We need a six-axis handling robot on its own stand, for the integrators who build cells round tube presses. They sell and service it, and together they should take about 600 a year. It carries 35 kg at the flange, gripper included, with the load's centre up to 200 mm ahead of the flange and 150 mm off its axis. Reach is 2,538 mm from the swing axis to the wrist centre. It must serve the full circle with no blind sector. Where there's no room to swing, it has to pass the load over its own top to a spot 2 m behind it. I want at least 120°/s on the three big axes, 220°/s on the wrist axes, and ±0.1 mm repeatability.

Bins up to 0.7 m high stand close round the foot, so the body has to turn above them. The fixed part may take 850 × 600 mm of floor, plugs not counted, and the whole thing must stay under 900 kg. The shops are dusty: IP54. Supply is 400 V three-phase, 4 kW on average, and there's air at 6 bar. When the power fails the arm must stay where it is and still know its position afterwards, and routine service mustn't lose that either.

The tool face is ISO 9409-1-80-6-M8. The first cells also need a gripper that takes four aluminium tubes at once, 12 to 16 mm in diameter and up to 0.5 kg each. They lie singly in a row of nests, 126, 172 and 126 mm apart, and the gripper has to report a missed tube. The controller cabinet is a separate job.

**Design reasoning**

### What 35 kg means at each joint

The payload weighs 343 N. With its centre 200 mm ahead of the flange and 150 mm off axis, and the flange 175 mm from the bend axis, it hangs 0.40 m from the bend axis, 1.65 m from the elbow and 2.80 m from the shoulder.

- Shoulder: 343 × 2.80 = 960 N·m. The arm's own weight adds an estimated 2,100 N·m (elbow group 90 kg at 1.2 m, forearm and wrist 32 kg at 2.15 m, lower arm 75 kg at 0.5 m). The total is about 3,060 N·m.
- Elbow: 343 × 1.65 = 566 N·m, about 950 N·m with the upper arm's weight.
- Bend and roll: 343 × 0.404 = 139 N·m, just under 150 with the wrist.
- Twist: 343 × 0.15 = 51 N·m.

### An arm that can fold over its own top

A parallel bar link would let the elbow motor sit at the shoulder. But a parallelogram locks before 180° of travel, and going from 30° down in front to level behind takes 210° with the lower arm upright. So the elbow gets its own motor and reducer on its axis, and 286° of travel.

The links are 1,150 mm, then 1,225 mm forward with a 210 mm rise. With the shoulder 145 mm ahead of the swing axis, reach is 145 + 1,150 + √(1,225² + 210²) = 2,538 mm.

A forked lower arm would balance the load but close off the side where the main motors go. One arm on the right leaves the left free. It pays with torsion: about 1,540 N beyond the elbow, 0.24 m off the arm's middle, is 370 N·m, or about 510 N·m with the load turned out sideways, which a closed box bears easily.

### Standing above the bins

The head's underside is about 240 mm above the foot, so a 600 mm pedestal puts all of the turning body that lies outside the base above 0.83 m. A taller cast base would fix that height for every cell. A welded S235 box can be changed by the integrator: two 8 mm folded channels between a 20 mm floor plate and a 24 mm top.

Under the shoulder's peak of 9,300 N·m the 528 × 488 mm box sees about 4 MPa, so strength is no worry. Tipping sideways over the plate's edge, the farthest of eight M20 anchors takes about 6 kN from that moment.

### Full circle, with cables through the middle

Cables wound round the outside would need a wide drum for a full turn. A hollow cycloidal reducer lets them rise through a 60 mm tube instead, in a slack 1,020 mm length that twists 180° each way. The motor then stands beside the axis, and a 27:81 spur stage brings the ratio to 3 × 34.86 = 105.

A fixed stop and a dog both have width, so they cannot allow 360°. Here the dog pushes a slider along a short track against polyurethane buffers, which stops the axis 3° beyond ±180°.

### Motors and reducers

| Axis | Ratio | Needed, N·m | Reducer rated / peak, N·m | Speed |
|---|---|---|---|---|
| Swing | 105 | inertia only | 1,960 / 4,900 | 180°/s |
| Shoulder | 162 | 3,060 | 3,720 / 9,300 | 140°/s |
| Elbow | 121 | 950 | 1,225 / 3,060 | 178°/s |
| Roll | 117 | 150 | 178 / 520 | 250°/s |
| Bend | 78 | 150 | 167 / 410 | 250°/s |
| Twist | 58 | 51 | 99 / 280 | 360°/s |

The shoulder motor gives 28 × 162 = 4,540 N·m before losses, so the reducer sets the limit. At 140°/s it turns 3,780 rpm and induces about 320 V, which is why the motors are wound for the 400 V supply. Every motor has a brake that closes without power.

### Wrist motors behind, shafts through the forearm

Three 5.5 kg motors at the wrist would add 16.5 × 9.81 × 1.15 = 186 N·m at the elbow, most of its 275 N·m reserve. They sit close to the elbow axis instead and drive three concentric shafts.

The innermost shaft is 15 mm thick and 938 mm long, and with the stub that it drives its end bearings lie 1.0 m apart. Held only there it would whirl near 1,800 rpm, and it runs at 3,000. Two steady bearings inside the bend tube cut the longest span to about 405 mm and lift that above 11,000 rpm, taking the bearings as rigid.

Twist has to get past the bend axis. A spur train along the fork's ear would need a deep, square box. A shaft slanted by 36° between bevel gears allows a cover that tapers towards the tool. The price is six bevel gears in the twist drive. With the bend drive's pair that makes eight per robot, seven of them set with shims.

### Castings, gears and sheet at 600 a year

This volume pays for sand patterns but hardly for permanent dies. The base is cast iron; the turning head and lower arm are ductile iron. At the lower arm's thinnest place, 164 × 88 mm with 10 mm walls and a 74 mm core hole, even the full shoulder peak gives only about 50 MPa, taking it as a plain box. From the elbow outwards the castings are A356, since each kilogram there costs at least 11 N·m at the shoulder.

Castings get draft, mostly 1 to 3°, 3 or 4 mm of stock on machined faces, and openings to support and clear the cores. Where two dowels locate a piece, one goes in a hole and the other in a slot, so their spacing need not be exact.

Gears are 16MnCr5, case-hardened, with ground seats. Spur teeth are hobbed and bevel teeth milled. Shafts are turned from 42CrMo4. Sheet brackets are laser-cut and mostly folded. Motors, reducers, bearings, seals, sockets and valves are bought.

### Four tubes on a slotted beam

Drilling four fixed places in a plate would tie the gripper to one press. A 30 × 60 mm slotted profile lets the stations slide; they are set 126, 172 and 126 mm apart. Each is a bought pneumatic parallel gripper with vee fingers that open to 18 mm. Counting on 60 N a jaw and friction of 0.2, a station holds 24 N along the tube, against 5 N of weight, or 0.5 × 3.14² × 2.54 = 12.5 N when a full-speed swing at full reach pulls that way. Hard stops come on top and are still to be worked out. A sensor watches a pin on one finger and so reports jaws that closed on nothing.

### Cables, zeroing and battery

The harness loops past the shoulder, climbs the outside of the lower arm under guards and loops past the elbow. A 2 m conduit with slack for the wrist's movement serves the gripper; how it winds at the ends of roll and twist is to be tested. Absolute encoders are backed by a battery behind a hatch. A second plug takes the new pack before the old one comes off. The main axes are zeroed by pins through reamed holes, the wrist by gauge pins and the flange's pin hole.

### Building it

The head is bolted to the base from below, then come the swing motor, shoulder reducer, lower arm and shoulder motor. The upper arm is built on a bench, the wrist slid onto its shafts, and the whole bolted on before the harness is laid. On site the folded arm is lifted by four eye bolts in its foot.

### Check against the brief

- Payload: met for holding, on estimated weights; fast moves with the full load are to be tested. The shoulder holds 82% of its rating at full reach, and bend about 90%.
- Reach 2,538 mm, full circle: met.
- 2 m behind, over the top: met, 2,248 mm at shoulder height. The elbow's cable loop at both ends of travel is to be tested.
- Speeds: met for each axis alone, lowest 140°/s where 120 is asked and 250°/s where 220 is. The wrist axes are coupled, so combined moves need the controller's correction.
- Repeatability: to be tested. Bevel flanks stay as hardened. Designed play in the twist train is 0.016 rad, or 0.05 mm at 150 mm off axis after the 50:1 reducer. The swing's spur pair counts for more: 0.2 mm of play at the wheel's 101 mm radius, over 34.86, is 0.14 mm at full reach. If that shows in the test, the pair needs less backlash or an adjustable centre distance.
- Bins: met, about 0.83 m clear for bins of 0.7 m.
- Floor: met, 733 × 512 mm including sockets, within 850 × 600 mm.
- Mass: met, estimated 780 kg against 900 kg.
- 400 V: met, the main axes' motors induce 320 V at most and the wrist's stay below their top speed. Air: met, the grippers are rated at 6 bar. 4 kW average and IP54: to be tested.
- Holding and position memory: provided by brakes, encoders and the second battery plug; to be tested. The shoulder's brake must hold 3,060 / 162 = 19 N·m, and the motors' order texts, which don't name a brake torque yet, must do so before release.
- Tool face: met, six M8 on an 80 mm circle, with a 50 mm centring bore and an 8 mm pin hole.
- Tubes: spacing and size range met. A 16 mm tube has 1 mm a side on entry, and the sensor pin stands only 1.2 mm farther out on a 12 mm tube than with empty jaws shut, so detection is to be tested.
- 600 a year: the processes suit it.

The stops are sized for peak drive torque, not a full-speed blow. At the shoulder that is 9,300 / 0.184 = 51 kN on a 40 mm pad, so pads need replacing after a hard hit. An arm that breaks through could reach someone, so before release the buffers on all three big axes, and the parts on both sides of them from dog and lugs to bolts, must be made to catch it at full speed, stretched out and with 35 kg on the flange. That need is missed. On the estimated weights the swing has to stop ½ × 670 kg·m² × (3.14 rad/s)² = 3,300 J, the shoulder about 1,700 J and the elbow about 600 J, with the motors' rotors and torque still to be added. If the swing buffer, 48 mm across in the direction of the push, gave 9 mm, it would take 3,300 / 0.009 = 367 kN on average, against 4,900 / 0.144 = 34 kN from the drive. What has to be worked out is a longer braking travel for each stop and the room for it, on the swing without giving up the full circle, and then the parts that carry the force that is left. The model doesn't have this yet: its buffers and those parts are still sized only for peak drive torque. The gear cover has only 1.65 mm of metal at one bearing seat's corner, so its boss must be thickened there before release. First castings should be sectioned or X-rayed at their heavy places. This gripper is for light tubes and will not lift 35 kg.

design.py (build123d, millimetres) builds the pieces and their assembly, and ends with product, the parts list, where each made piece names the folder of its shop programs. Its other words: bodies: what moves as one, the first standing still; joins: how the copies of a body hold; joints: a tree, each at 0 in the pose drawn; stops: copies that meet at the end of a range; couples: gears, screws, belts and cables; followers: pushed along until they touch; order: each copy with the way it comes from, and how far; show: about six seconds of the product at work; stands: false if it is held, hung or bolted down; mounted: what a wall, door or bench holds; pushed: stays until it is moved on; yearly: how many are made in a year; spec: the ratings, loads, sizes and flows of such a product; drives: what moves each axis; tools: tool points with their payload; harnesses: wires and cables with their ends, holds and runs, cut to length. Part 1 of 4:

FILE: design.py
"""Long-reach six-axis handling robot (35 kg, 2538 mm) on its pedestal, with a four-station tube gripper.

Each link is drawn in its own frame: x forward, y to the robot's left, z up, the origin on its axis.
"""

import math
from bisect import bisect
from functools import cache, partial
from itertools import accumulate
from typing import NamedTuple

from build123d import *


# ---------------------------------------------------------------- axes

PEDESTAL_HEIGHT = 600
SHOULDER_X, SHOULDER_Z = 145, 540
LOWER_ARM, ELBOW_RISE, FOREARM, HAND = 1150, 210, 1225, 175
POSE = {"swing": -14, "shoulder": -20, "elbow": 46.5, "roll": -27, "bend": -33, "twist": 83}
RANGE = {"swing": (-180, 180), "shoulder": (-90, 135), "elbow": (-206, 80), "roll": (-360, 360), "bend": (-125, 125), "twist": (-360, 360)}

# ---------------------------------------------------------------- shop standards

LEAD_IN = 0.5  # chamfer on seats, spigots and shaft ends
PLAY = 0.04  # comes off a spigot or shaft that is pushed in by hand
SLIP = 0.1  # the same where neither side is ground
TIGHT = 0.01  # goes on a shaft under a pressed inner ring (k5)
BOND = 0.04  # goes on a bore for retaining compound
DOWEL_FLOAT = 1  # each way, in the slot that takes the second dowel of a pair
EDGE_BREAK = 0.4  # on cut edges that a hand meets; small pieces are tumbled instead
STOCK, SMALL_STOCK = 4, 3  # on the machined faces of large and small castings
DRAFT = 1.5
DRILL_POINT, JIG_POINT = 140, 118
PITCH = {3: 0.5, 4: 0.7, 5: 0.8, 6: 1, 8: 1.25, 10: 1.5, 12: 1.75, 16: 2, 20: 2.5}
CLEARANCE = {3: 3.4, 4: 4.5, 5: 5.5, 6: 6.6, 8: 9, 10: 11, 12: 13.5, 16: 17.5, 20: 22}
CAP_HEAD = {3: (5.5, 2.5), 4: (7, 3), 5: (8.5, 4), 6: (10, 5), 8: (13, 6), 10: (16, 8), 12: (18, 10), 16: (24, 14), 20: (30, 17)}
KEY = {4: (4, 2.5, 1.8), 5: (5, 3, 2.3), 8: (7, 4, 3.3), 10: (8, 5, 3.3)}  # DIN 6885 by width: height, depth in shaft, depth in hub
PLUG_THREAD, PLUG_PITCH = 10, 1
SUNK_HEAD = 2.24  # ISO 10642, in thread diameters
HOME_PIN, GAUGE_PIN = 8, 6  # with which the main axes and the wrist are mastered
CENTRE = [(0, 0)]
ADD, CUT, KEEP = Mode.ADD, Mode.SUBTRACT, Mode.INTERSECT

# ---------------------------------------------------------------- features
# A side is "+X" to "-Z", a level the coordinate along it, and a spot the two other coordinates in the order x, y, z.


def polar(radius, angle, centre=(0, 0)):
    return centre[0] + radius * math.cos(math.radians(angle)), centre[1] + radius * math.sin(math.radians(angle))


def circle_of(count, diameter, first=0, centre=(0, 0)):
    return [polar(diameter / 2, first + 360 * k / count, centre) for k in range(count)]


def grid(firsts, seconds):
    return [(u, v) for u in firsts for v in seconds]


def shifted(spots, *centres):
    return [(u + cu, v + cv) for cu, cv in centres for u, v in spots]


def both(half, middle=0):
    return middle - half, middle + half


def oblong(u0, u1, v0, v1, radius=0):
    return [(u0, v0, radius), (u1, v0, radius), (u1, v1, radius), (u0, v1, radius)]


def symmetric(half):
    """A whole outline from the half whose second coordinate is positive."""
    return half + [(u, -v, *r) for u, v, *r in half[::-1] if v]


def point(side, level, spot=(0, 0)):
    at = list(spot)
    at.insert("XYZ".index(side[-1]), level)
    return Vector(at)


def way(side):
    return point(side, -1 if side[0] == "-" else 1)


def place(side, level, spot=(0, 0)):
    """A location on a face, its z pointing out of that side."""
    return Plane(point(side, level, spot), x_dir=way("Y" if side[-1] == "X" else "X"), z_dir=way(side)).location


def sketch(plane, corners):
    """A polygon; a corner's third number is its radius."""
    with BuildSketch(plane) as drawn:
        Polygon(*[c[:2] for c in corners], align=None)
        for u, v, *radius in corners:
            if any(radius):
                fillet(drawn.vertices().sort_by_distance((u, v, 0))[0], radius[0])
    return drawn.sketch


def across(axis, level):
    return {"X": Plane.YZ.offset(level), "Y": Plane.XZ.offset(-level), "Z": Plane.XY.offset(level)}[axis[-1]]


def prism(axis, start, end, corners, mode=ADD, taper=0):
    return extrude(sketch(across(axis, start), corners), abs(end - start), dir=point(axis, end - start).normalized(), taper=taper, mode=mode)


def blend(axis, sections, mode=ADD):
    loft([sketch(across(axis, level), corners) for level, corners in sections], ruled=True, mode=mode)


def spin(axis, profile, spot=(0, 0), mode=ADD):
    """Revolves corners (radius, level) about an axis through the spot."""
    radial = way("Y" if axis == "X" else "X")
    plane = Plane(point(axis, 0, spot), x_dir=radial, z_dir=radial.cross(way(axis)))
    return revolve(sketch(plane, profile), Axis(plane.origin, way(axis)), mode=mode)


def solid(profile):
    return [(0, profile[0][1]), *profile] + [(0, profile[-1][1])] * (profile[-1][0] > 0)


def rod(axis, start, end, diameter, spots=CENTRE, mode=ADD):
    with Locations(*[place(axis[-1], (start + end) / 2, spot) for spot in spots]):
        Cylinder(diameter / 2, abs(end - start), mode=mode)


def sector(inner, outer, half_angle, level):
    """A piece of a ring about z, lying on +x."""
    with BuildSketch(across("Z", level)) as drawn:
        with BuildLine():
            for r in (inner, outer):
                ThreePointArc(*(polar(r, angle) for angle in (-half_angle, 0, half_angle)))
            for angle in both(half_angle):
                Line(polar(inner, angle), polar(outer, angle))
        make_face()
    return drawn.sketch


def hexagon(flats):
    return circle_of(6, flats / math.cos(math.radians(30)))


class Holes(NamedTuple):
    """Like features on one face of a piece."""

    kind: str
    side: str
    level: float
    spots: list
    d: float
    depth: float
    through: bool = False
    pitch: float = 0
    mouth: float = 0  # of a countersink
    frames: tuple = (Location(),)

    def places(self, lift=0):
        return [frame * place(self.side, self.level, spot) * Pos(0, 0, lift) for frame in self.frames for spot in self.spots]

    def askew(self, *frames):
        return self._replace(frames=frames)

    def sunk(self, mouth):
        return self._replace(mouth=mouth)

    @property
    def drill_depth(self):
        return self.depth + (0 if self.through else 3 * self.pitch)


def tapped(side, level, spots, thread, depth, through=False, pitch=0):
    return Holes("tap", side, level, spots, thread, depth, through, pitch or PITCH[thread])


def drilled(side, level, spots, diameter, depth):
    return Holes("drill", side, level, spots, diameter, depth, True)


def cleared(side, level, spots, thread, depth):
    return drilled(side, level, spots, CLEARANCE[thread], depth)


def reamed(side, level, spots, diameter, depth, through=False, run_out=1.5):
    return Holes("ream", side, level, spots, diameter, depth, through, run_out / 3)


jig_reamed = partial(reamed, run_out=0)


def dowel_seats(name, side, level, spots, diameter, depth):
    """A reamed hole locates on the first dowel; a slot that points at it clocks on the second, whatever their distance."""
    first, second = map(Vector, spots)
    ends = [tuple(second + (second - first).normalized() * shift)[:2] for shift in both(DOWEL_FLOAT)]
    return {f"{name} hole": reamed(side, level, spots[:1], diameter, depth), f"{name} slot": Holes("slot", side, level, ends, diameter + PLAY / 2, depth)}


def bored(side, level, diameter, depth, spots=CENTRE):
    return Holes("bore", side, level, spots, diameter, depth)


def faced(side, level, diameter, height=STOCK + 1, spots=CENTRE):
    """A spot face or counterbore, whose floor is the level."""
    return Holes("face", side, level, spots, diameter, height)


def planed(side, level, corners, height=STOCK + 1):
    return Holes("plane", side, level, corners, 0, height)


def grease_port(side, level, spots, depth):
    return tapped(side, level, spots, PLUG_THREAD, depth, True, PLUG_PITCH)


def grease_way(name, side, level, spot, depth):
    """A deep drilling, and the thread for the taper plug in its mouth."""
    return {f"{name} port": tapped(side, level, [spot], PLUG_THREAD, 15, pitch=PLUG_PITCH), f"{name} way": Holes("drill", side, level, [spot], PLUG_THREAD - PLUG_PITCH, depth)}


def hole_profile(f):
    r = f.d / 2
    if f.mouth:
        return [(f.mouth / 2, 0), (r, r - f.mouth / 2), *hole_profile(f.sunk(0))[1:]]
    if f.kind == "face":
        return [(r, 0), (r, f.depth)]
    if f.kind == "bore":
        return [(r + LEAD_IN, 0), (r, -LEAD_IN), (r, -f.depth)]
    if f.through:
        return [(r, 0), (r, -f.depth)]
    core = r - (f.pitch / 2 if f.kind == "tap" else 0.1)
    pilot = [(core, -f.depth), (core, -f.drill_depth)] if f.pitch else []
    return [(r, 0), (r, -f.depth), *pilot, (0, -f.drill_depth - core / math.tan(math.radians((DRILL_POINT if f.pitch else JIG_POINT) / 2)))]


def machine(*features):
    """Cuts holes, seats and faces into the piece being built."""
    cutters = []
    for f in features:
        if f.kind == "plane":
            cutters.append(prism(f.side, f.level, f.level + sum(way(f.side)) * f.depth, f.spots, Mode.PRIVATE))
        elif f.kind == "slot":
            a, b = (at.position for at in f.places())
            mouth = Plane((a + b) / 2, x_dir=b - a, z_dir=way(f.side)).location
            cutters.append(extrude(slot_sketch(mouth, (b - a).length + f.d, f.d), -f.depth, mode=Mode.PRIVATE))
        else:
            hole = spin("Z", solid(hole_profile(f)), mode=Mode.PRIVATE)
            cutters += [at * hole for at in f.places()]
    if cutters:
        add(cutters, mode=CUT)


class Turned(NamedTuple):
    """A round piece along z: outer and inner corners (radius, z) with z rising, and circlip grooves (diameter, from, to)."""

    outside: list
    inside: list = []
    grooves: list = []
    bore_grooves: list = []


def steps(start, *lands, bore=False, edge=LEAD_IN):
    """Corners of lands (diameter, where it ends), every proud edge chamfered."""
    out, sense = [], -1 if bore else 1
    for k, (d, end) in enumerate(lands):
        for z, other, inward in ((start, k - 1, 1), (end, k + 1, -1)):
            drop = sense * (d - lands[other][0]) / 2 if 0 <= other < len(lands) else edge
            c = min(edge, drop)
            out += [(d / 2 - sense * c, z), (d / 2, z + inward * c)][::inward] if c > 0 else [(d / 2, z)]
        start = end
    return [p for p, q in zip(out, [None, *out]) if q is None or math.dist(p, q) > 1e-6]


bores = partial(steps, bore=True)


def turn(shape):
    spin("Z", shape.outside + shape.inside[::-1] if shape.inside else solid(shape.outside))
    for d, start, end in shape.grooves:
        spin("Z", oblong(d / 2, d, start, end), mode=CUT)
    for d, start, end in shape.bore_grooves:
        rod("Z", start, end, d, mode=CUT)


class Keyseat(NamedTuple):
    """A parallel key on the +x side of a shaft along z."""

    shaft: float
    width: float
    middle: float
    length: float
    wall: float = 0  # of a socket that the slot runs through
    square: bool = False  # form B, which bears over its whole length

    @property
    def slot(self):
        return self.length + self.width * self.square

    @property
    def top(self):
        return self.shaft / 2 + self.wall

    @property
    def floor(self):
        return self.shaft / 2 - KEY[self.width][1]

    @property
    def place(self):
        return Plane((self.floor, 0, self.middle), x_dir=(0, 0, 1), z_dir=(1, 0, 0)).location


def slot_sketch(where, length, width):
    with BuildSketch(Plane(where)) as slot:
        SlotOverall(length, width)
    return slot.sketch


def keyseat(*seats):
    for seat in seats:
        extrude(slot_sketch(seat.place, seat.slot, seat.width), seat.width + seat.wall, mode=CUT)


def keyway(bore, width, start, end):
    prism("Z", start, end, oblong(0, bore / 2 + KEY[width][2], *both(width / 2)), CUT)


class Tray(NamedTuple):
    """A sheet on z = 0 with sides folded up; sizes are outside ones, the radius is the inner one."""

    thickness: float
    length: float
    width: float
    sides: dict
    radius: float

    def flat_to(self, side):
        return (self.length if side[-1] == "X" else self.width) / 2 - (self.radius + self.thickness) * (side in self.sides)


def fold(tray):
    t, r = tray.thickness, tray.radius
    prism("Z", 0, t, oblong(-tray.flat_to("-X"), tray.flat_to("+X"), -tray.flat_to("-Y"), tray.flat_to("+Y")))
    for side, height in tray.sides.items():
        along, s, root = "Y" if side[-1] == "X" else "X", sum(way(side)), tray.flat_to(side)
        start, end = -tray.flat_to("-" + along), tray.flat_to("+" + along)
        edge = sketch(across(side, s * root), oblong(start, end, 0, t))
        revolve(edge, Axis(point(side, s * root, (0, r + t)), way(side).cross(way("Z"))), 90)
        prism(along, start, end, oblong(s * (root + r), s * (root + r + t), r + t, height))


# ---------------------------------------------------------------- flowing bodies


def section(z, x0, x1, y0, y1, fullness, parting):
    """The outline across z: x0 to x1 wide at the parting, y0 to y1 thick, both halves drafted. Fullness 2 is an ellipse, 6 nearly square."""
    x, half, edges = (x0 + x1) / 2, (x1 - x0) / 2, []
    for high in (y1 - parting, y0 - parting):
        lean = math.tan(math.radians(DRAFT)) * abs(high)
        fine = []
        for k in range(401):
            c, s = polar(1, k * 180 / 400)
            rise = s ** (2 / fullness) if 0 < k < 400 else 0
            fine.append(Vector(x + (half - lean * rise) * math.copysign(abs(c) ** (2 / fullness), c), parting + high * rise, z))
        run = [0, *accumulate((b - a).length for a, b in zip(fine, fine[1:]))]
        spots = [(bisect(run, run[-1] * k / 12) - 1, run[-1] * k / 12) for k in range(1, 12)]
        points = [fine[0], *(fine[i] + (fine[i + 1] - fine[i]) * ((s - run[i]) / (run[i + 1] - run[i])) for i, s in spots), fine[-1]]
        ends = [Vector(-lean, sense * high, 0).normalized() * (run[-1] / 12) for sense in (1, -1)]
        edges.append(Edge.make_spline(points, ends, parameters=list(range(13)), scale=False))
    return Face(Wire(edges))


def evenly(rows, count):
    """Rows at even steps, on curves that pass through the given ones and never overshoot them."""
    spans = [b[0] - a[0] for a, b in zip(rows, rows[1:])]
    rates = [[(v - u) / h for u, v in zip(a, b)] for a, b, h in zip(rows, rows[1:], spans)]
    slopes = [rates[0], *([2 * p * q / (p + q) if p * q > 0 else 0 for p, q in zip(a, b)] for a, b in zip(rates, rates[1:])), rates[-1]]
    for i in range(count):
        z = rows[0][0] + i * sum(spans) / (count - 1)
        k = min(bisect([row[0] for row in rows], z), len(spans)) - 1
        t, h = (z - rows[k][0]) / spans[k], spans[k]
        yield [(1 + 2 * t) * (1 - t) ** 2 * a + t * (1 - t) ** 2 * h * p + t * t * (3 - 2 * t) * b + t * t * (t - 1) * h * q
               for a, b, p, q in zip(rows[k], rows[k + 1], slopes[k], slopes[k + 1])]


def flow(rows, parting, count=20, mode=ADD):
    """Lofts rows (z, x0, x1, y0, y1, fullness)."""
    loft([section(*row, parting) for row in evenly(rows, count)], mode=mode)


def drafted(axis, start, parting, end, corners, mode=ADD):
    """A prism that is widest at the parting."""
    for level in (start, end):
        prism(axis, parting, level, corners, mode, DRAFT)


# ---------------------------------------------------------------- servo motors and reducers


class Motor(NamedTuple):
    """Flange face on z = 0, shaft toward +z, sockets on the +x side."""

    name: str
    square: float
    pilot: float
    bolt_circle: float
    thread: int
    flange: float
    shaft: float
    shaft_length: float
    key: int
    end_thread: int
    length: float
    kg: float
    amps: float

    def bolts(self, centre=(0, 0)):
        return circle_of(4, self.bolt_circle, 45, centre)

    @property
    def keyseat(self):
        return Keyseat(self.shaft, self.key, 0.6 * self.shaft_length, 50 if self.key == 10 else 28)

    @property
    def brake_at(self):
        return self.encoder_at + self.square // 3

    @property
    def encoder_at(self):
        return 36 - self.length


MAIN_FRAME = (180, 114.3, 200, 12, 18, 35, 79, 10, 8)
SERVO = "AC servo motor 400 V {} kW {} Nm, top speed {} rpm, with shaft seal, 24 V brake and absolute encoder".format
# At full speed swing, shoulder and elbow turn 3140, 3780 and 3590 rpm and induce 250, 320 and 300 V; the wrist motors turn 4890 rpm at most
SWING_MOTOR = Motor(SERVO(3.7, 24, 4000), *MAIN_FRAME, 310, 24, 18)
SHOULDER_MOTOR = Motor(SERVO(4.4, 28, 4000), *MAIN_FRAME, 250, 25, 20)
ELBOW_MOTOR = Motor(SERVO(2.9, 18, 4000), *MAIN_FRAME, 205, 19, 13)
WRIST_MOTOR = Motor(SERVO(1, 3.2, 6000), 100, 95, 115, 6, 10, 24, 45, 8, 6, 190, 5.5, 3.2)
MOTOR_PILOT_LENGTH = 6


class Reducer(NamedTuple):
    """The case's mounting face lies on z = 0, its pilot points to -z and the output to +z."""

    name: str
    ratio: float
    flange_d: float
    flange: float
    pilot_d: float
    pilot: float
    case_end: float
    output_d: float
    output: float
    bore: float
    case_bolts: tuple  # count, circle, thread
    output_bolts: tuple
    kg: float

    def case_spots(self, centre=(0, 0)):
        return circle_of(*self.case_bolts[:2], 180 / self.case_bolts[0], centre)

    def output_spots(self, centre=(0, 0)):
        return circle_of(*self.output_bolts[:2], 180 / self.output_bolts[0], centre)


# Diameters, ratios and masses follow the named sizes
SWING_GEAR = Reducer("hollow cycloidal reducer RV-200C", 34.86, 340, 23, 284, 9, 89, 200, 97, 75, (8, 312, 16), (9, 160, 16), 55.6)
SHOULDER_GEAR = Reducer("cycloidal reducer RV-380N", 162, 295, 26, 255, 56, 60, 222, 70, 58, (16, 276, 10), (12, 180, 16), 44)
ELBOW_GEAR = Reducer("cycloidal reducer RV-125N", 121, 221, 25, 186, 30, 44, 160, 50, 58, (12, 204, 10), (12, 126, 10), 13.9)
ROLL_GEAR = Reducer("hollow cycloidal bearing reducer, size 170, for a tilting moment of 2000 Nm", 69, 170, 20, 130, 8, 22, 140, 60, 70, (12, 156, 6), (12, 120, 6), 8.1)
BEND_GEAR = Reducer("cycloidal reducer RV-20E with through-bolt carrier", 56, 142, 10, 116, 8, 36, 100, 40, 22, (12, 131, 5), (6, 80, 8), 4.7)
TWIST_GEAR = Reducer("strain wave reducer CSG-32-50 with input shaft and crossed roller bearing", 50, 138, 12, 110, 7, 27, 85, 37, 40, (12, 125, 5), (6, 67, 8), 3.2)
INPUT_SEAL = (55, 72, 9)  # bore, outside and width, as for the bearings
TUBE_SEAL, OUTPUT_SEAL, EAR_SEAL = (75, 95, 10), (85, 105, 7), (42, 52, 4)
BEARINGS = {"6001": (12, 28, 8), "6702": (15, 21, 4), "6802": (15, 24, 5), "6902": (15, 28, 7), "6806": (30, 42, 7), "6808": (40, 52, 7),
            "6908": (40, 62, 12), "6911": (55, 80, 13), "6818": (90, 115, 13)}
CLAMP_LENGTH, CLAMP_WIDTH, CLAMP_HALF, CLAMP_PITCH = 59, 30, 21, 40  # DIN 3015 group 4

# ---------------------------------------------------------------- base

FOOT_QUARTER = [(222, 90, 150), (246, 140, 40), (246, 192, 30), (190, 238, 30), (100, 238, 40), (60, 216, 80)]
FOOT = symmetric(FOOT_QUARTER + [(-x, y, r) for x, y, r in FOOT_QUARTER[::-1]])
FOOT_HEIGHT, FOOT_SEAT = 30, 28
FOOT_BOLTS = grid(both(208), both(168)) + grid(both(125), both(203))
FOOT_DOWELS = grid([0], both(202))
LIFTING_EYES = [(168, 211), (-168, -211), (168, -211), (-168, 211)]  # for eye bolts DIN 580 M16 and a four-leg sling round the folded arm
BARREL_TOP, DECK_UNDER, DECK_TOP = 239, 118, 150
BARREL = [(185, 10), (181, BARREL_TOP, 3)]
BASE_RIB = [(20, oblong(170, 216, -13, 13, 8)), (198, oblong(170, 206, -9, 9, 7))]
BASE_ROOM = [(166, -STOCK), (164, DECK_UNDER - STOCK, 12), (33, DECK_UNDER - STOCK), (33, DECK_TOP + STOCK), (172, DECK_TOP + STOCK, 6), (173, BARREL_TOP)]
PANEL_X, PANEL_HALF, PANEL_TOP = -368, 124, 166
PANEL_WINDOW = oblong(-104, 104, 18, 146, 10)
PANEL_SCREWS = grid(both(113), (24, 82, 140))
PARTITION, ENTRY_AT, ENTRY_SCREWS = -186, (0, 52), grid(both(34), [0])  # the barrel's wall shuts the connector box off from the open swing axis
TUBE_SCREWS = circle_of(4, 96, 45)
HEAD_UNDER, HEAD_PARTING = 243, -20
SWING_HOME, HOME_BOSS_TOP = (-205, HEAD_PARTING), 234
# Swing stop: a dog under the head drags a slider along a track in the deck against a buffer, which gives more than half a turn each way
OVERRUN = 3  # degrees from the end of a range to its stop
TRACK_RADIUS, TRACK_WIDTH, TRACK_FLOOR = 144, 48, 132
DOG_ANGLE, DOG_HALF, SLIDER_HALF, SLIDER_NOSE_HALF = 22.5, 6.5, 12, 4.5
TRACK_ANGLE, SLIDER_TRAVEL = DOG_ANGLE + 180, DOG_HALF + SLIDER_NOSE_HALF + OVERRUN
TRACK_HALF = SLIDER_TRAVEL + SLIDER_HALF + math.degrees(math.asin(TRACK_WIDTH / 2 / TRACK_RADIUS))
TRACK_ENDS = [polar(TRACK_RADIUS, angle) for angle in both(TRACK_HALF, TRACK_ANGLE)]
CRANK_OPENINGS, DRAIN_AT = circle_of(3, 120, 80), (12, -59)  # in the reducer's carrier; the grease drains through the first
BASE = {
    "foot": planed("-Z", 0, oblong(PANEL_X - 10, 252, -244, 244)),
    "deck underside": faced("-Z", DECK_UNDER, 196),
    "carrier bolts": cleared("-Z", DECK_UNDER, SWING_GEAR.output_spots(), 16, 30),
    "tube screws": tapped("-Z", DECK_UNDER, TUBE_SCREWS, 5, 12),
    **dowel_seats("dowel", "-Z", 0, FOOT_DOWELS, 12, 16),
    "deck": faced("+Z", DECK_TOP, 342, 12),
    "carrier seat": bored("+Z", DECK_TOP, SWING_GEAR.output_d, DECK_TOP - HEAD_UNDER + SWING_GEAR.output),
    "tube bore": bored("+Z", HEAD_UNDER - SWING_GEAR.output, SWING_GEAR.bore, 30),
    "bolt seats": faced("+Z", FOOT_SEAT, 42, spots=FOOT_BOLTS),
    "foot bolts": cleared("+Z", FOOT_SEAT, FOOT_BOLTS, 20, FOOT_SEAT),
    "panel face": planed("-X", PANEL_X, oblong(-130, 130, -6, PANEL_TOP + 4)),
    "panel screws": tapped("-X", PANEL_X, PANEL_SCREWS, 5, 12),
    "entry screws": tapped("-X", PARTITION, shifted(ENTRY_SCREWS, ENTRY_AT), 6, 13),
    "earth screw": tapped("-X", PARTITION, [(-32, 106)], 6, 13),
    "site earth seat": faced("+Z", PANEL_TOP - 2, 28, 3, [(PANEL_X + 50, -80)]),
    "site earth screw": tapped("+Z", PANEL_TOP - 2, [(PANEL_X + 50, -80)], 6, 12.5),
    "eye seats": faced("+Z", FOOT_SEAT, 36, spots=LIFTING_EYES),
    "lifting eyes": tapped("+Z", FOOT_SEAT, LIFTING_EYES, 16, FOOT_SEAT, True),
    "weep hole": drilled("+Z", TRACK_FLOOR, [polar(TRACK_RADIUS, TRACK_ANGLE - 20)], 10, TRACK_FLOOR - DECK_UNDER + STOCK + 1),
    "drain well": Holes("drill", "+Z", HEAD_UNDER - SWING_GEAR.output, [DRAIN_AT], 12, 19),
    **grease_way("drain", "-Y", -183, (DRAIN_AT[0], 133), 183 + DRAIN_AT[1]),
    "home pin": jig_reamed("+Z", HOME_BOSS_TOP, [SWING_HOME], HOME_PIN, 14),
}


@cache
def base_skin():
    with BuildPart() as skin:
        prism("Z", -STOCK, FOOT_HEIGHT, FOOT, taper=3)
        fillet(skin.edges().group_by(Axis.Z)[-1], 5)
        spin("Z", solid(BARREL))
        fillet([e for e in skin.edges().filter_by_position(Axis.Z, FOOT_HEIGHT - 1, FOOT_HEIGHT + 1) if e.is_closed], 10)
        rib = loft([sketch(across("Z", z), corners) for z, corners in BASE_RIB], mode=Mode.PRIVATE)
        with PolarLocations(0, 4, 45):
            add(rib)
        prism("Z", -STOCK, PANEL_TOP, oblong(PANEL_X - STOCK - 1, -110, *both(PANEL_HALF + 3), 6), taper=1)
        fillet(skin.faces().filter_by(Axis.Z).filter_by_position(Axis.Z, PANEL_TOP - 1, PANEL_TOP + 1).edges().filter_by(Axis.X), 4)
        prism("Z", PANEL_TOP - 4, HOME_BOSS_TOP, oblong(SWING_HOME[0] - 14, -174, *both(14, SWING_HOME[1]), 8), taper=DRAFT)
    return skin.part


@cache
def base_room():
    with BuildPart() as room:
        prism("X", PANEL_X - 2 * STOCK, -150, PANEL_WINDOW)
        spin("Z", solid(BARREL), mode=CUT)
        prism("X", PARTITION, -150, oblong(-50, 50, 0, PANEL_TOP), CUT)
        rod("X", PARTITION - 1, -150, 48, [ENTRY_AT])
        spin("Z", solid(BASE_ROOM))
    return room.part


def stop_track():
    with BuildSketch(across("Z", DECK_TOP)) as track:
        with BuildLine(mode=Mode.PRIVATE):
            middle = ThreePointArc(TRACK_ENDS[0], polar(TRACK_RADIUS, TRACK_ANGLE), TRACK_ENDS[1])
        SlotArc(middle, TRACK_WIDTH)
    return track.sketch


def make_base():
    with BuildPart() as base:
        add(base_skin())
        add(base_room(), mode=CUT)
        machine(*BASE.values())
        extrude(stop_track(), DECK_TOP - TRACK_FLOOR, both=True, mode=CUT)
    return base.part


# ---------------------------------------------------------------- turning head

SHOULDER = (SHOULDER_X, SHOULDER_Z)
CHEEK_FACE, HEAD_DECK, SWING_PAD = -100, 300, 350
SWING_MODULE, SWING_TEETH = 2.5, (27, 81)
SWING_MOTOR_AT = polar(SWING_MODULE * sum(SWING_TEETH) / 2, 112.5)
SWING_CASE_SPOTS = circle_of(*SWING_GEAR.case_bolts[:2])
SWING_BEARING_Z = 292
CABLE_BOSS_END = -68  # walls in the seat of the swing wheel's bearing
TURRET_ROWS = [(232, -193, 191, -190, 192, 2.05), (270, -194, 199, -191, 193, 2.05), (310, -187, 212, -186, 188, 2.05),
               (365, -150, 238, -176, 180, 2.05), (420, -100, 272, -168, 172, 2.05)]
CHEEK = [(177, CHEEK_FACE - STOCK, 8), (180.5, -14, 5), (162, -14, 8), (150, -19, 8)]
CRADLE = [(178, HEAD_PARTING - 4), (169, 150)]
DECK_SECTION = [(-200, 240.5), (HEAD_PARTING, 237.5), (230, 241.5), (230, 299), (HEAD_PARTING, 305), (-200, 301)]
GUSSET = [(CHEEK_FACE + 3, 260), (149, 260), (134, 352, 80), (116, 468, 12), (67, 470, 30), (HEAD_PARTING, 582), (CHEEK_FACE + 3, 582)]
GUSSET_BACK = 56
MOTOR_BAY = oblong(20, SHOULDER_X + 96, SHOULDER_Z - 96, 700, 25)
GUSSET_POCKET = [(80, 312, 12), (150, 312, 12), (205, 420, 12), (80, 420, 12)]
NECK_POCKET = [(82, 310, 8), (160, 310, 8), (170, 352, 8), (82, 362, 8)]
HEAD_PAD = [(HEAD_PARTING, oblong(-150, 64, 247, SWING_PAD + 7, 6)), (205, oblong(-145, 59, 251, SWING_PAD + 3, 6)),
            (221, oblong(-132, 36, 262, SWING_PAD + 2, 6))]
STOP_SHELF = [(HEAD_PARTING, [(12, 242, 8), (160, 242, 8), (160, HEAD_DECK + 7.5), (12, HEAD_DECK + 7.5)]),
              (-246, [(20, 270, 8), (154, 270, 8), (154, HEAD_DECK + 3), (20, HEAD_DECK + 3)])]
STOP_X, STOP_Y = 87, -216
STOP_BOLTS = grid(both(52, STOP_X), both(11, STOP_Y))
HOME_EAR = oblong(SWING_HOME[0] - 12, -180, 247, 267, 5)
SHOULDER_HOME, HEAD_TOP = 195, 748
HOME_BOSS = [(SHOULDER_X - 28, 700), (SHOULDER_X + 28, 700), (SHOULDER_X + 18, HEAD_TOP, 10), (SHOULDER_X - 18, HEAD_TOP, 10)]
MARK_BOSS = oblong(176, 206, 296, 342, 6)
LIFTING_LUG = [(110, oblong(40, 140, 244, 280, 10)), (208, oblong(46, 112, 247, 276, 10))]
SHIPPING_BOLT = (80, 194)
SWING_PORTS, SHOULDER_PORTS = [(-85, -62), (-58, -106)], [polar(105, a, SHOULDER) for a in (90, 180)]
MAST_SCREWS = grid((-168, -138), [-58])
OUTRIGGER_SCREWS = [(-105, -105), (-75, -140)]
GEAR_ROOM = [(137, HEAD_UNDER - 8), (134, 282, 10), (80, 287), (35, 287), (35, SWING_PAD + 12)]
PAD_ROOM = oblong(-132, 42, -2, 200, 20)
PINION_ROOM = [(42, 255, 4), (44, SWING_PAD + 12)]
CHEEK_ROOM = [(124, CHEEK_FACE - STOCK), (122, -39, 3), (28, -39), (27, HEAD_PARTING), (28, STOCK)]
HEAD = {
    "swing grease ports": grease_port("+Z", HEAD_DECK, SWING_PORTS, 20),
    "shoulder grease ports": grease_port("+Y", -19, SHOULDER_PORTS, 20),
    "underside": faced("-Z", HEAD_UNDER, 400, 8),
    "swing reducer seat": bored("-Z", HEAD_UNDER, SWING_GEAR.pilot_d, SWING_GEAR.pilot + 1),
    "gear room roof": faced("-Z", SWING_BEARING_Z - 1, 150),
    "wheel bearing seat": bored("-Z", SWING_BEARING_Z - 1, BEARINGS["6818"][1], BEARINGS["6818"][2] + 1),
    "inner ring relief": faced("-Z", SWING_BEARING_Z + BEARINGS["6818"][2] + 1.5, 108, 1.5),
    "tube seal seat": bored("-Z", SWING_BEARING_Z + BEARINGS["6818"][2] + 1.5, TUBE_SEAL[1], TUBE_SEAL[2] + 1.5),
    "tube way": bored("-Z", 318, 80, 10),
    "swing case bolts": tapped("-Z", HEAD_UNDER, SWING_CASE_SPOTS, 16, 30),
    "swing motor pad": planed("+Z", SWING_PAD, oblong(-180, 44, 30, 276, 25), 8),
    "swing motor seat": bored("+Z", SWING_PAD, SWING_MOTOR.pilot, MOTOR_PILOT_LENGTH + 1, [SWING_MOTOR_AT]),
    "swing seal seat": bored("+Z", SWING_PAD - MOTOR_PILOT_LENGTH - 1, 95, 10, [SWING_MOTOR_AT]),
    "swing motor bolts": tapped("+Z", SWING_PAD, SWING_MOTOR.bolts(SWING_MOTOR_AT), 12, 25),
    "mast seat": planed("+Z", HEAD_DECK, oblong(-215, -112, -86, -21, 10), 6),
    "mast screws": tapped("+Z", HEAD_DECK, MAST_SCREWS, 8, 13),
    "outrigger seat": planed("+Z", HEAD_DECK, oblong(-175, -50, -195, -80, 10)),
    "outrigger screws": tapped("+Z", HEAD_DECK, OUTRIGGER_SCREWS, 8, 14),
    "port seats": faced("+Z", HEAD_DECK, 20, 6, SWING_PORTS),
    "stop seat": planed("+Z", HEAD_DECK, oblong(0, 172, -258, -188, 10), 6),
    "stop bolts": tapped("+Z", HEAD_DECK, STOP_BOLTS, 12, 38, True),
    "stop dowel": jig_reamed("+Z", HEAD_DECK, [(STOP_X, STOP_Y)], 16, 20),
    "swing home pin": reamed("+Z", HOME_EAR[2][1], [SWING_HOME], HOME_PIN, 20, True),
    "shoulder home pin": reamed("-Y", CHEEK_FACE + 4, [(SHOULDER_X, SHOULDER_Z + SHOULDER_HOME)], HOME_PIN, HEAD_PARTING - CHEEK_FACE - 4, True),
    "shipping bolt": tapped("+Z", 278, [SHIPPING_BOLT], 10, 34, True),
    "tie mount": tapped("+Y", HEAD_PAD[-1][0], [(-50, 322)], 5, 9),
    "cheek": faced("-Y", CHEEK_FACE, 362, spots=[SHOULDER]),
    "shoulder reducer seat": bored("-Y", CHEEK_FACE, SHOULDER_GEAR.pilot_d, SHOULDER_GEAR.pilot + 2, [SHOULDER]),
    "shoulder case bolts": tapped("-Y", CHEEK_FACE, SHOULDER_GEAR.case_spots(SHOULDER), 10, 22),
    "shoulder motor pad": planed("+Y", 0, oblong(SHOULDER_X - 150, SHOULDER_X + 94, SHOULDER_Z - 94, SHOULDER_Z + 150, 25)),
    "shoulder motor seat": bored("+Y", 0, SHOULDER_MOTOR.pilot, MOTOR_PILOT_LENGTH + 1, [SHOULDER]),
    "shoulder seal seat": bored("+Y", -MOTOR_PILOT_LENGTH - 1, INPUT_SEAL[1], INPUT_SEAL[2] + 6, [SHOULDER]),
    "input way": bored("+Y", -22, 62, 21, [SHOULDER]),
    "shoulder motor bolts": tapped("+Y", 0, SHOULDER_MOTOR.bolts(SHOULDER), 12, 25),
}


@cache
def head_skin():
    with BuildPart() as bounds:
        prism("X", GUSSET_BACK - 1, 340, GUSSET)
        prism("Z", 250, 600, [(0, -120), (GUSSET_BACK + 2, -120), (GUSSET_BACK, HEAD_PARTING), (GUSSET_BACK + 4, 180), (0, 180)], CUT)
        prism("X", -210, 340, DECK_SECTION)
    with BuildPart() as skin:
        flow(TURRET_ROWS, HEAD_PARTING, 6)
        spin("Y", solid(CRADLE), SHOULDER)
        add(bounds.part, mode=KEEP)
        prism("Y", STOCK - 1, 160, MOTOR_BAY, CUT, -DRAFT)
        spin("Y", solid(CHEEK), SHOULDER)
        prism("Y", HEAD_PARTING, STOCK, oblong(SHOULDER_X - 94, SHOULDER_X + 100, SHOULDER_Z - 100, SHOULDER_Z + 94, 20), taper=2)
        blend("Y", HEAD_PAD)
        prism("Y", HEAD_PARTING, CABLE_BOSS_END, oblong(-62, 62, 290, SWING_PAD + 6, 8), taper=3)
        blend("Y", STOP_SHELF)
        blend("Y", LIFTING_LUG)
        prism("Y", HEAD_PARTING, -120, MARK_BOSS, taper=1)
        prism("Y", HEAD_PARTING, HEAD["shoulder home pin"].level, HOME_BOSS, taper=DRAFT)
        drafted("Y", HEAD_PARTING - 13, HEAD_PARTING, HEAD_PARTING + 13, HOME_EAR)
        prism("Y", -12, 160, GUSSET_POCKET, CUT, -DRAFT)
        prism("Y", -45, -125, NECK_POCKET, CUT, -DRAFT)
        spin("Y", solid(CHEEK_ROOM), SHOULDER, CUT)
    return skin.part


@cache
def head_room():
    with BuildPart() as room:
        prism("Z", 276, 314, PAD_ROOM)
        spin("Z", oblong(122, 250, 270, 288), mode=CUT)
        rod("Z", 270, 320, 146, mode=CUT)
        spin("Z", solid(GEAR_ROOM))
        spin("Z", solid(PINION_ROOM), SWING_MOTOR_AT)
    return room.part


def make_turning_head():
    with BuildPart() as head:
        add(head_skin())
        add(head_room(), mode=CUT)
        machine(*HEAD.values())
    return head.part


# ---------------------------------------------------------------- lower arm

ARM_PARTING, ARM_WALL = -222, 10
ARM_ROWS = [(20, -150, 150, -232, -133, 6), (110, -124, 124, -238, -133, 6), (230, -98, 98, -250, -134, 6), (400, -88, 88, -258, -138, 6),
            (570, -85, 85, -262, -141, 6), (660, -83, 83, -272, -164, 6), (750, -82, 82, -283, -190, 6), (880, -82, 82, -287, -199, 6),
            (1030, -90, 90, -288, -201, 6), (1140, -100, 100, -287, -201, 6)]
ARM_ROOM_ROWS = [(168, -70, 70, -228, -165, 3), (195, -90, 90, -235, -147, 5),
                 *[(z, x0 + ARM_WALL, x1 - ARM_WALL, y0 + ARM_WALL, y1 - ARM_WALL, 5) for z, x0, x1, y0, y1, _ in ARM_ROWS[2:-2]],
                 (1000, -78, 78, -278, -211, 5), (1035, -60, 60, -268, -216, 3)]
ELBOW = (0, LOWER_ARM)
HUB_FACE, HUB_WEB = CHEEK_FACE - SHOULDER_GEAR.output, -198
ELBOW_FACE = -150
TOP_FACE, TOP_WEB = ELBOW_FACE - ELBOW_GEAR.output, -230
LOWER_HUB = [(157, -236, 10), (160, ARM_PARTING), (158, -128, 3)]
HUB_SKIRT = [(30, HUB_FACE - 7), (34, HUB_FACE + 8), (132, HUB_FACE + 8), (134, -142, 3), (150, -142, 3), (151, -127)]
HUB_DISH = [(122, -262), (112, HUB_WEB - STOCK, 6), (26, HUB_WEB - STOCK), (22, HUB_WEB + 6)]
UPPER_HUB = [(105, -292, 12), (108, ARM_PARTING), (107, TOP_FACE + 8, 3)]
TOP_RELIEF = [(26, TOP_FACE - 7), (30, TOP_FACE + 9)]
TOP_DISH = [(86, -293), (80, TOP_WEB - STOCK, 4), (24, TOP_WEB - STOCK), (20, TOP_WEB + 6)]
CORE_HOLES = [(340, -137, 68), (885, -199, 74)]  # height, side of the wall, diameter
LUG_FACES, LUG_TIP = (44, 151), 202
HUB_LUGS = [[polar(150, face), (*polar(LUG_TIP, face), 5), (*polar(LUG_TIP, face + 8 * s), 5), polar(150, face + 26 * s)] for face, s in zip(LUG_FACES, (1, -1))]
ELBOW_BLOCK = [(*polar(r, a, ELBOW), 4) for r, a in ((124, -61), (152, -58), (152, -32), (146, -6), (124, -4), (126, -32))]
ELBOW_BLOCK_ROOT = [(*polar(r, a, ELBOW), 4) for r, a in ((90, -76), (155, -60), (156, -32), (149, -3), (90, 13))]
MARK_BLOCK, HOME_PAD, HOME_PAD_FACE = oblong(-30, 30, 235, 285, 6), oblong(-13, 13, SHOULDER_HOME - 12, 245, 6), -114
ELBOW_HOME, ARM_EARTH = polar(138, -30), [(-24, 440)]
GATE_PAD = oblong(-24, 24, LOWER_ARM + 96, LOWER_ARM + 109, 3)  # where the runner is cut off
SLEEVE_X = 18
ARM_CLAMPS = [(245, -262), (810, -288)]  # height, seat
ARM = {
    "tooling hole": drilled("+Y", -196, [polar(172, LUG_FACES[1] - 11)], 8.5, 35),
    "hub face": faced("+Y", HUB_FACE + STOCK, 262),
    "shoulder carrier seat": bored("+Y", HUB_FACE + STOCK, SHOULDER_GEAR.output_d, STOCK),
    "top face": faced("+Y", TOP_FACE + STOCK, 220, spots=[ELBOW]),
    "elbow carrier seat": bored("+Y", TOP_FACE + STOCK, ELBOW_GEAR.output_d, STOCK, [ELBOW]),
    "hub dish": faced("-Y", HUB_WEB, 212),
    "hub bolts": cleared("-Y", HUB_WEB, SHOULDER_GEAR.output_spots(), 16, HUB_FACE - HUB_WEB),
    "hub grease port": grease_port("-Y", HUB_WEB + 6, CENTRE, 16),
    "top dish": faced("-Y", TOP_WEB, 152, spots=[ELBOW]),
    "top bolts": cleared("-Y", TOP_WEB, ELBOW_GEAR.output_spots(ELBOW), 10, TOP_FACE - TOP_WEB),
    "top grease port": grease_port("-Y", TOP_WEB + 6, [ELBOW], 18),
    "shoulder home pin": jig_reamed("+Y", HOME_PAD_FACE, [(0, SHOULDER_HOME)], HOME_PIN, 14),
    "elbow home pin": reamed("+Y", -166, shifted([ELBOW_HOME], ELBOW), HOME_PIN, 84, True),
    "earth seat": faced("-Y", -257.5, 22, 3, ARM_EARTH),
    "earth screw": tapped("-Y", -257.5, ARM_EARTH, 6, ARM_WALL + 1, True),
    **{f"{name} clamp seat": planed("-Y", y, oblong(*both(42, SLEEVE_X), *both(28, z), 10)) for name, (z, y) in zip(("lower", "upper"), ARM_CLAMPS)},
    **{f"{name} clamp screws": tapped("-Y", y, grid(both(CLAMP_PITCH / 2, SLEEVE_X), [z]), 6, 24, True) for name, (z, y) in zip(("lower", "upper"), ARM_CLAMPS)},
}


@cache
def arm_skin():
    with BuildPart() as skin:
        flow(ARM_ROWS, ARM_PARTING, 24)
        spin("Y", solid(LOWER_HUB))
        spin("Y", solid(UPPER_HUB), ELBOW)
        for lug in HUB_LUGS:
            drafted("Y", -231, ARM_PARTING + 1, -196, lug)
        drafted("Y", -250, ARM_PARTING + 1, -204, ELBOW_BLOCK_ROOT)
        prism("Y", -206, -166, ELBOW_BLOCK, taper=DRAFT)
        prism("Y", -141, -108, MARK_BLOCK, taper=3)
        prism("Y", -140, HOME_PAD_FACE, HOME_PAD, taper=3)
        drafted("Y", ARM_PARTING - 22, ARM_PARTING, ARM_PARTING + 22, GATE_PAD)
        for z, y in ARM_CLAMPS:
            prism("Y", y + 30, y - STOCK, oblong(*both(34, SLEEVE_X), *both(20, z), 8), taper=3)
        spin("Y", solid(HUB_SKIRT), mode=CUT)
        spin("Y", solid(HUB_DISH), mode=CUT)
        spin("Y", solid(TOP_DISH), ELBOW, CUT)
        spin("Y", solid(TOP_RELIEF), ELBOW, CUT)
    return skin.part


@cache
def arm_room():
    with BuildPart() as room:
        flow(ARM_ROOM_ROWS, ARM_PARTING, 28)
        for z, y, d in CORE_HOLES:
            rod("Y", y - 30, y + 8, d, [(0, z)])
    return room.part


def make_lower_arm():
    with BuildPart() as arm:
        add(arm_skin())
        add(arm_room(), mode=CUT)
        machine(*ARM.values())
    return arm.part


# ---------------------------------------------------------------- elbow housing

ROLL_AXIS = (0, ELBOW_RISE)
ELBOW_MOTOR_FACE, CASE_BACK, CASE_TOP, NOSE = -50, 190, 348, 440
WRIST_MODULE = 1.5
WRIST_TEETH = {"roll": (40, 68), "bend": (45, 63), "twist": (50, 58)}
WRIST_MOTOR_AT = dict(zip(WRIST_TEETH, circle_of(3, WRIST_MODULE * sum(WRIST_TEETH["roll"]), 90, ROLL_AXIS)))
ELBOW_HUB = [(116, ELBOW_FACE - STOCK, 4), (119, ELBOW_MOTOR_FACE + STOCK, 6)]
CASE_OUTLINE = [(-128, 113, 28), (0, 110), (128, 113, 28), (128, 275, 70), (75, 350, 30), (0, 352), (-75, 350, 30), (-128, 275, 70)]
CASE_FRONT = 268
DRUM = [(126, 240), (125, 296, 12), (104, 302, 8), (95, 318, 30), (88, NOSE + STOCK)]
NECK_ROWS = [(-86, 98, 142, -140, 48, 5), (-50, 96, 184, -147, 60, 6), (0, 96, 230, -147, 76, 6), (50, 112, 266, -147, 92, 6),
             (100, 188, 286, -142, 106, 6), (150, 204, 284, -118, 104, 5)]
NECK_ROOM_ROWS = [(-52, 118, 156, -124, 38, 3), (0, 116, 210, -130, 60, 4), (45, 134, 246, -130, 74, 4), (88, 200, 266, -124, 84, 4)]
NECK_UNDERSIDE = [(-160, -100), (-160, -81), (0, -85), (80, -83), (80, -100)]
NECK_WINDOW, NECK_WINDOW_D = (182, 20), 56
SIDE_WEB = [(20, -112), (140, -78, 30), (272, 70, 60), (272, 190, 20), (196, 190), (150, 156, 60), (-16, 176, 24), (-50, 90)]
ELBOW_LUG = [(-35, -100), (-8, -146, 10), (24, -146, 10), (50, -100)]
CUTTER_RELIEF = [(-131, 106), (-20, 106), (-20, 122), (-110, 122), (-131, 140)]  # where the hub keeps the face mill off
NOSE_BOSS = oblong(372, 420, 280, CASE_TOP + STOCK, 0)
HUB_ROOM = [(89, ELBOW_FACE - STOCK), (86, -80, 10), (28, -78), (28, ELBOW_MOTOR_FACE + STOCK)]
ROLL_BEARING_X = 249
CASE_ROOM = [(62, CASE_BACK - STOCK), (62, 215), (102, 215, 8), (102, 244, 8), (35, 244), (35, 270), (84, 272, 10), (80, 330), (74, 405, 20), (61, 420), (61, NOSE + STOCK)]
LOBE_RADII = {"roll": 42.5, "bend": 39, "twist": 42.5}  # cored round the pinions, inside the land of the motor plate's liquid gasket
PLATE_SCREWS = [(0, 122), *[(s * y, z) for s in (-1, 1) for y, z in ((114, 236), (96, 290), (64, 334))]]
PLATE_DOWELS = [(-90, 258), (90, 258)]
POST_SPOTS = [*grid([228], both(52)), (396, 0)]
ELBOW_PIN_AT = polar(140, 85)
ELBOW_CLAMP_ANGLE, ELBOW_CLAMP_RADIUS = 27, 232
BRACKET_SCREWS = [polar(45, ELBOW_CLAMP_ANGLE + 90, polar(r, ELBOW_CLAMP_ANGLE)) for r in both(14, ELBOW_CLAMP_RADIUS)]
STAY_SEAT, STAY_Z, STAY_CLAMP_X = -125, 232, 232
STAY_SCREWS = grid([203], both(20, STAY_Z))
WEB_BACK, PIN_SPIGOT = -134, 25
HOUSING = {
    # Bolts through these three sets hold the casting on its fixtures; the web's holes then let the grease pass
    "lug holes": drilled("+Y", -56, grid(both(11, 8), [-132]), 8.5, 32),
    "boss holes": drilled("+Y", 24, grid(both(13, POST_SPOTS[2][0]), [318]), 8.5, 48),
    "web holes": drilled("+X", 272, circle_of(6, 111, 30, ROLL_AXIS), 8.5, 29),
    "side": planed("-Y", ELBOW_FACE, oblong(-130, 285, -130, 200)),
    "elbow reducer seat": bored("-Y", ELBOW_FACE, ELBOW_GEAR.pilot_d, ELBOW_GEAR.pilot + 2),
    "elbow case bolts": tapped("-Y", ELBOW_FACE, ELBOW_GEAR.case_spots(), 10, 23),
    "stop pin": reamed("-Y", ELBOW_FACE, [ELBOW_PIN_AT], PIN_SPIGOT, 19, True),
    "stop screw seat": faced("+Y", WEB_BACK, 39, 3, [ELBOW_PIN_AT]),
    "home pin": reamed("-Y", ELBOW_FACE, [ELBOW_HOME], HOME_PIN, 10),
    "gauge pin": jig_reamed("-Y", -91, [(405, ELBOW_RISE)], GAUGE_PIN, 9),
    **grease_way("elbow grease", "-X", -118, (-100, 0), 34),
    "roll grease port": grease_port("+Y", 93.5, [(351, 0)], 19).askew(Pos(0, *ROLL_AXIS) * Rot(34, 0, 0)),
    "bracket screws": tapped("-Y", ELBOW_FACE, BRACKET_SCREWS, 8, 13),
    "stay seat": planed("-Y", STAY_SEAT, oblong(170, 280, *both(36, STAY_Z), 10)),
    "stay screws": tapped("-Y", STAY_SEAT, STAY_SCREWS, 8, 21),
    "clamp screws": tapped("-Y", STAY_SEAT, grid([STAY_CLAMP_X], both(CLAMP_PITCH / 2, STAY_Z)), 6, 16),
    "elbow motor pad": planed("+Y", ELBOW_MOTOR_FACE, oblong(-150, 93, -130, 130, 25)),
    "elbow motor seat": bored("+Y", ELBOW_MOTOR_FACE, ELBOW_MOTOR.pilot, MOTOR_PILOT_LENGTH + 1),
    "elbow seal seat": bored("+Y", ELBOW_MOTOR_FACE - MOTOR_PILOT_LENGTH - 1, INPUT_SEAL[1], INPUT_SEAL[2] + 6),
    "input way": bored("+Y", ELBOW_MOTOR_FACE - 22, 62, 12),
    "elbow motor bolts": tapped("+Y", ELBOW_MOTOR_FACE, ELBOW_MOTOR.bolts(), 12, 25),
    "case back": planed("-X", CASE_BACK, oblong(-130.5, 175, 120, 375, 25), 10),
    "case foot": planed("-X", CASE_BACK, oblong(-44, 175, 105, 160, 25), 10),
    "web": faced("-X", ROLL_BEARING_X - 1, 100, spots=[ROLL_AXIS]),
    "roll bearing seat": bored("-X", ROLL_BEARING_X - 1, BEARINGS["6911"][1], BEARINGS["6911"][2] + 1, [ROLL_AXIS]),
    "plate screws": tapped("-X", CASE_BACK, PLATE_SCREWS, 6, 17),
    "plate dowels": reamed("-X", CASE_BACK, PLATE_DOWELS, 6, 10),
    "nose": faced("+X", NOSE, 184, spots=[ROLL_AXIS]),
    "roll reducer seat": bored("+X", NOSE, ROLL_GEAR.pilot_d, ROLL_GEAR.pilot + 1, [ROLL_AXIS]),
    "roll case bolts": tapped("+X", NOSE, ROLL_GEAR.case_spots(ROLL_AXIS), 6, 17),
    "top": planed("+Z", CASE_TOP, oblong(180, 430, -90, 90)),
    "post screws": tapped("+Z", CASE_TOP, POST_SPOTS, 8, 24),
}

@cache
def housing_skin():
    with BuildPart() as skin:
        prism("X", CASE_BACK - STOCK, CASE_FRONT, CASE_OUTLINE)
        fillet(skin.edges().group_by(Axis.X)[-1], 14)
        spin("X", solid(DRUM), ROLL_AXIS)
        flow(NECK_ROWS, 0, 12)
        prism("X", 80, 200, NECK_UNDERSIDE, CUT)
        prism("X", 176, CASE_BACK + 1.5, CUTTER_RELIEF, CUT)
        spin("Y", solid(ELBOW_HUB))
        prism("Y", -100, -140, oblong(198, 268, 90, 188, 16), taper=DRAFT)
        prism("Y", -132, ELBOW_FACE - STOCK, SIDE_WEB, taper=DRAFT)
        prism("Y", -56, -88, ELBOW_LUG, taper=3)
        drafted("Y", -24, 0, 24, NOSE_BOSS)
    return skin.part


@cache
def housing_rooms():
    with BuildPart() as case:
        spin("X", solid(CASE_ROOM), ROLL_AXIS)
        for axis, radius in LOBE_RADII.items():
            spin("X", solid([(radius, CASE_BACK - STOCK), (radius - 0.5, 250, 6)]), WRIST_MOTOR_AT[axis])
    with BuildPart() as hub:
        spin("Y", solid(HUB_ROOM))
    with BuildPart() as neck:
        flow(NECK_ROOM_ROWS, 0, 8)
        rod("Y", ELBOW_FACE - STOCK, -100, NECK_WINDOW_D, [NECK_WINDOW])
    return case.part, hub.part, neck.part


def make_elbow_housing():
    with BuildPart() as housing:
        add(housing_skin())
        for room in housing_rooms():
            add(room, mode=CUT)
        machine(*HOUSING.values())
    return housing.part


# ---------------------------------------------------------------- forearm (x from the elbow axis; its four flats lie at 45 degrees)

ROOT_FACE, ROOT_SEAT, WRIST_JOINT = NOSE + ROLL_GEAR.output, 528, -170
FOREARM_END = FOREARM + WRIST_JOINT
SPIGOT = 8
ROOT_END, NECK_SEAT = NOSE + 29, FOREARM_END - 17
FOREARM_PROFILE = [(83, ROOT_END - SMALL_STOCK), (80, 505, 30), (73, 545, 60), (69, 610, 200), (58, 720, 200), (53, 790, 200), (53, 835, 20),
                   (57, 848, 6), (57, 878, 6), (48, 900, 20), (46, 1026, 8), (63, 1036, 3), (63, FOREARM_END + SMALL_STOCK),
                   (35, FOREARM_END + SMALL_STOCK), (34, FOREARM_END + SPIGOT + SMALL_STOCK)]
FLAT_AT = 50
FLAT = [(ROOT_SEAT + 1, 100), (ROOT_SEAT + 6, FLAT_AT), (FOREARM, FLAT_AT), (FOREARM, 100)]
BOLT_SEAT = oblong(ROOT_SEAT, ROOT_SEAT + 16, 51, 100)
FOREARM_ROOM = [(69, ROOT_END - SMALL_STOCK), (67, ROOT_FACE - SMALL_STOCK), (40, ROOT_FACE - SMALL_STOCK), (40, 860), (36, 1010, 20), (25, 1040),
                (25, FOREARM_END + SPIGOT + SMALL_STOCK)]
ROOT_BORE = bores(ROOT_END, (146, ROOT_FACE - 6), (ROLL_GEAR.output_d, ROOT_FACE), (86, ROOT_FACE + 6))[:-1]
# The wrist's screws stand in the corners of the flange and lean outward, so that a torque wrench clears the forearm
SCREW_LEAN, SCREW_RADIUS, NECK_GROOVE = 10, 53.5, (93, NECK_SEAT - 15, NECK_SEAT - 1.5)
NECK_CONE = [(r, NECK_SEAT + (r - SCREW_RADIUS) * math.tan(math.radians(SCREW_LEAN))) for r in (NECK_GROOVE[0] / 2, 60)]
NOSE_TURNING = [NECK_CONE[1], *steps(NECK_SEAT, (120, FOREARM_END), (BEARINGS["6908"][1] - SLIP, FOREARM_END + SPIGOT))[2:]]
NOSE_BORE = 55
ROOT_SPOTS = [polar(ROLL_GEAR.output_bolts[1] / 2, 45 + 90 * k + a) for k in range(4) for a in (-17, 0, 17)]
WRIST_SCREWS = [Rot(90 * k + a, 0, 0) * Pos(NECK_SEAT, SCREW_RADIUS, 0) * Rot(0, 0, -SCREW_LEAN) for k in range(4) for a in both(9)]
WRIST_DOWEL = 41
ARM_TUBE = {
    "root bolts": cleared("-X", ROOT_FACE, ROOT_SPOTS, 6, ROOT_SEAT - ROOT_FACE),
    "wrist bolts": cleared("+X", FOREARM_END - NECK_SEAT + 1, CENTRE, 6, FOREARM_END - NECK_SEAT + 1.5).askew(*WRIST_SCREWS),
    "gauge pin": jig_reamed("-Y", -80, [(512, 0)], GAUGE_PIN, 9).askew(Rot(-45, 0, 0)),
    "wrist dowel": jig_reamed("+X", FOREARM_END, [polar(WRIST_DOWEL, 45)], 6, 8),
}


def on_each_flat(corners):
    cutter = extrude(sketch(across("Y", 80), corners), 160, mode=Mode.PRIVATE)
    with Locations(*[Rot(45 + 90 * k, 0, 0) for k in range(4)]):
        add(cutter, mode=CUT)


@cache
def forearm_skin():
    with BuildPart() as skin:
        spin("X", solid(FOREARM_PROFILE))
        on_each_flat(FLAT)
    return skin.part


@cache
def forearm_room():
    with BuildPart() as room:
        spin("X", solid(FOREARM_ROOM))
    return room.part


def make_forearm():
    with BuildPart() as forearm:
        add(forearm_skin())
        add(forearm_room(), mode=CUT)
        spin("X", [(0, ROOT_END - 5), (90, ROOT_END - 5), (90, ROOT_END), *ROOT_BORE, (0, ROOT_BORE[-1][1])], mode=CUT)
        end, (d, start, _) = FOREARM_END + SPIGOT, NECK_GROOVE
        spin("X", [(70, start), (d / 2, start), NECK_CONE[0], *NOSE_TURNING, (NOSE_BORE / 2, end), (NOSE_BORE / 2, start), (0, start), (0, end + 5),
                   (70, end + 5)], mode=CUT)
        on_each_flat(BOLT_SEAT)
        machine(*ARM_TUBE.values())
    return forearm.part


# ---------------------------------------------------------------- wrist castings (origin at the wrist centre)

BEND_FACE, CROSS_FACE = -42, 35
RING_FACE, EAR_INSIDE, COVER_JOINT, DRUM_FACE = -72, 43, 54, 122
SLANT, SLANT_Y = 36, 94  # the slanted shaft meets the twist axis at this angle and the bend axis at this place
SLANT_X = SLANT_Y / math.tan(math.radians(SLANT))
SLANT_LINE = Plane((0, SLANT_Y, 0), x_dir=(0, 0, 1), z_dir=(SLANT_X, -SLANT_Y, 0)).location
WRIST_TUBE = [(60, WRIST_JOINT - SMALL_STOCK), (59, -146, 20), (47, -118, 60), (38.5, -80, 80), (37.5, 0)]
WRIST_HEAD = [(50, BEND_FACE - SMALL_STOCK), (50, -22, 5), (39, -10, 8), (39, 12, 20), (34, 30, 10), (34, CROSS_FACE + SMALL_STOCK)]
WRIST_FLATS = symmetric([(FLAT_AT + 0.9, 0), (FLAT_AT - 0.4, FLAT_AT), (0.4 - FLAT_AT, FLAT_AT), (-FLAT_AT - 0.9, 0)])
FORK_PLAY = 2.5
BODY_DRUM = [(44, 42), (58, 78, 60), (63, 102, 6), (70, 106, 2), (70, DRUM_FACE + SMALL_STOCK)]
BODY_RING = [(75, RING_FACE - SMALL_STOCK), (75, -58, 4)]
BODY_LINK = [(RING_FACE + 1, symmetric([(22, 70), (100, 26, 20)])), (-30, symmetric([(22, 66), (108, 52, 10)]))]
COVER_OUTLINE = symmetric([(-44, 44, 30), (55, 48, 100), (110, 36, 14)])
COVER_SECTIONS = [(COVER_JOINT - SMALL_STOCK, COVER_OUTLINE), (66, symmetric([(-43, 43, 29), (55, 47, 100), (109, 35, 14)])),
                  (100, symmetric([(-34, 33, 22), (28, 35, 100), (58, 30, 12)])), (104, symmetric([(-29, 28, 18), (24, 30, 100), (49, 25, 10)]))]
COVER_ROOM = [(COVER_JOINT - SMALL_STOCK, symmetric([(-28, 26, 24), (44, 26, 6)])), (96, symmetric([(-10, 24, 22), (43, 24, 6)]))]
SLANT_BOSS = [(43.5, 56), (43.5, 38.6), (68, 20.8), (90.5, 51.8), (90.5, 56)]
BOSS_ISLAND = oblong(42.5, 93, -21.5, 21.5)
SLANT_SEAT, SLANT_BORE = (66, 98), BEARINGS["6902"][1] + BOND  # along the slanted line
GEAR_WAY = [(41, 75), (41, 37), (66, 19), (104, 19), (104, 75)]
DRUM_ROOM = [(8, 59), (23, 70), (47, 104, 6), (51, 112), (51, DRUM_FACE + SMALL_STOCK)]
COVER_SCREWS, COVER_DOWELS, COVER_SEAT = [*grid([-27], both(29)), *grid([35], both(38)), *grid([92], both(31))], [(64, -36), (64, 36)], 63
CROSS_SCREWS, CROSS_PILOT, CARRIER_PILOT = circle_of(4, 52, 45), 40, 60
SLEEVE_SHOULDER = -54
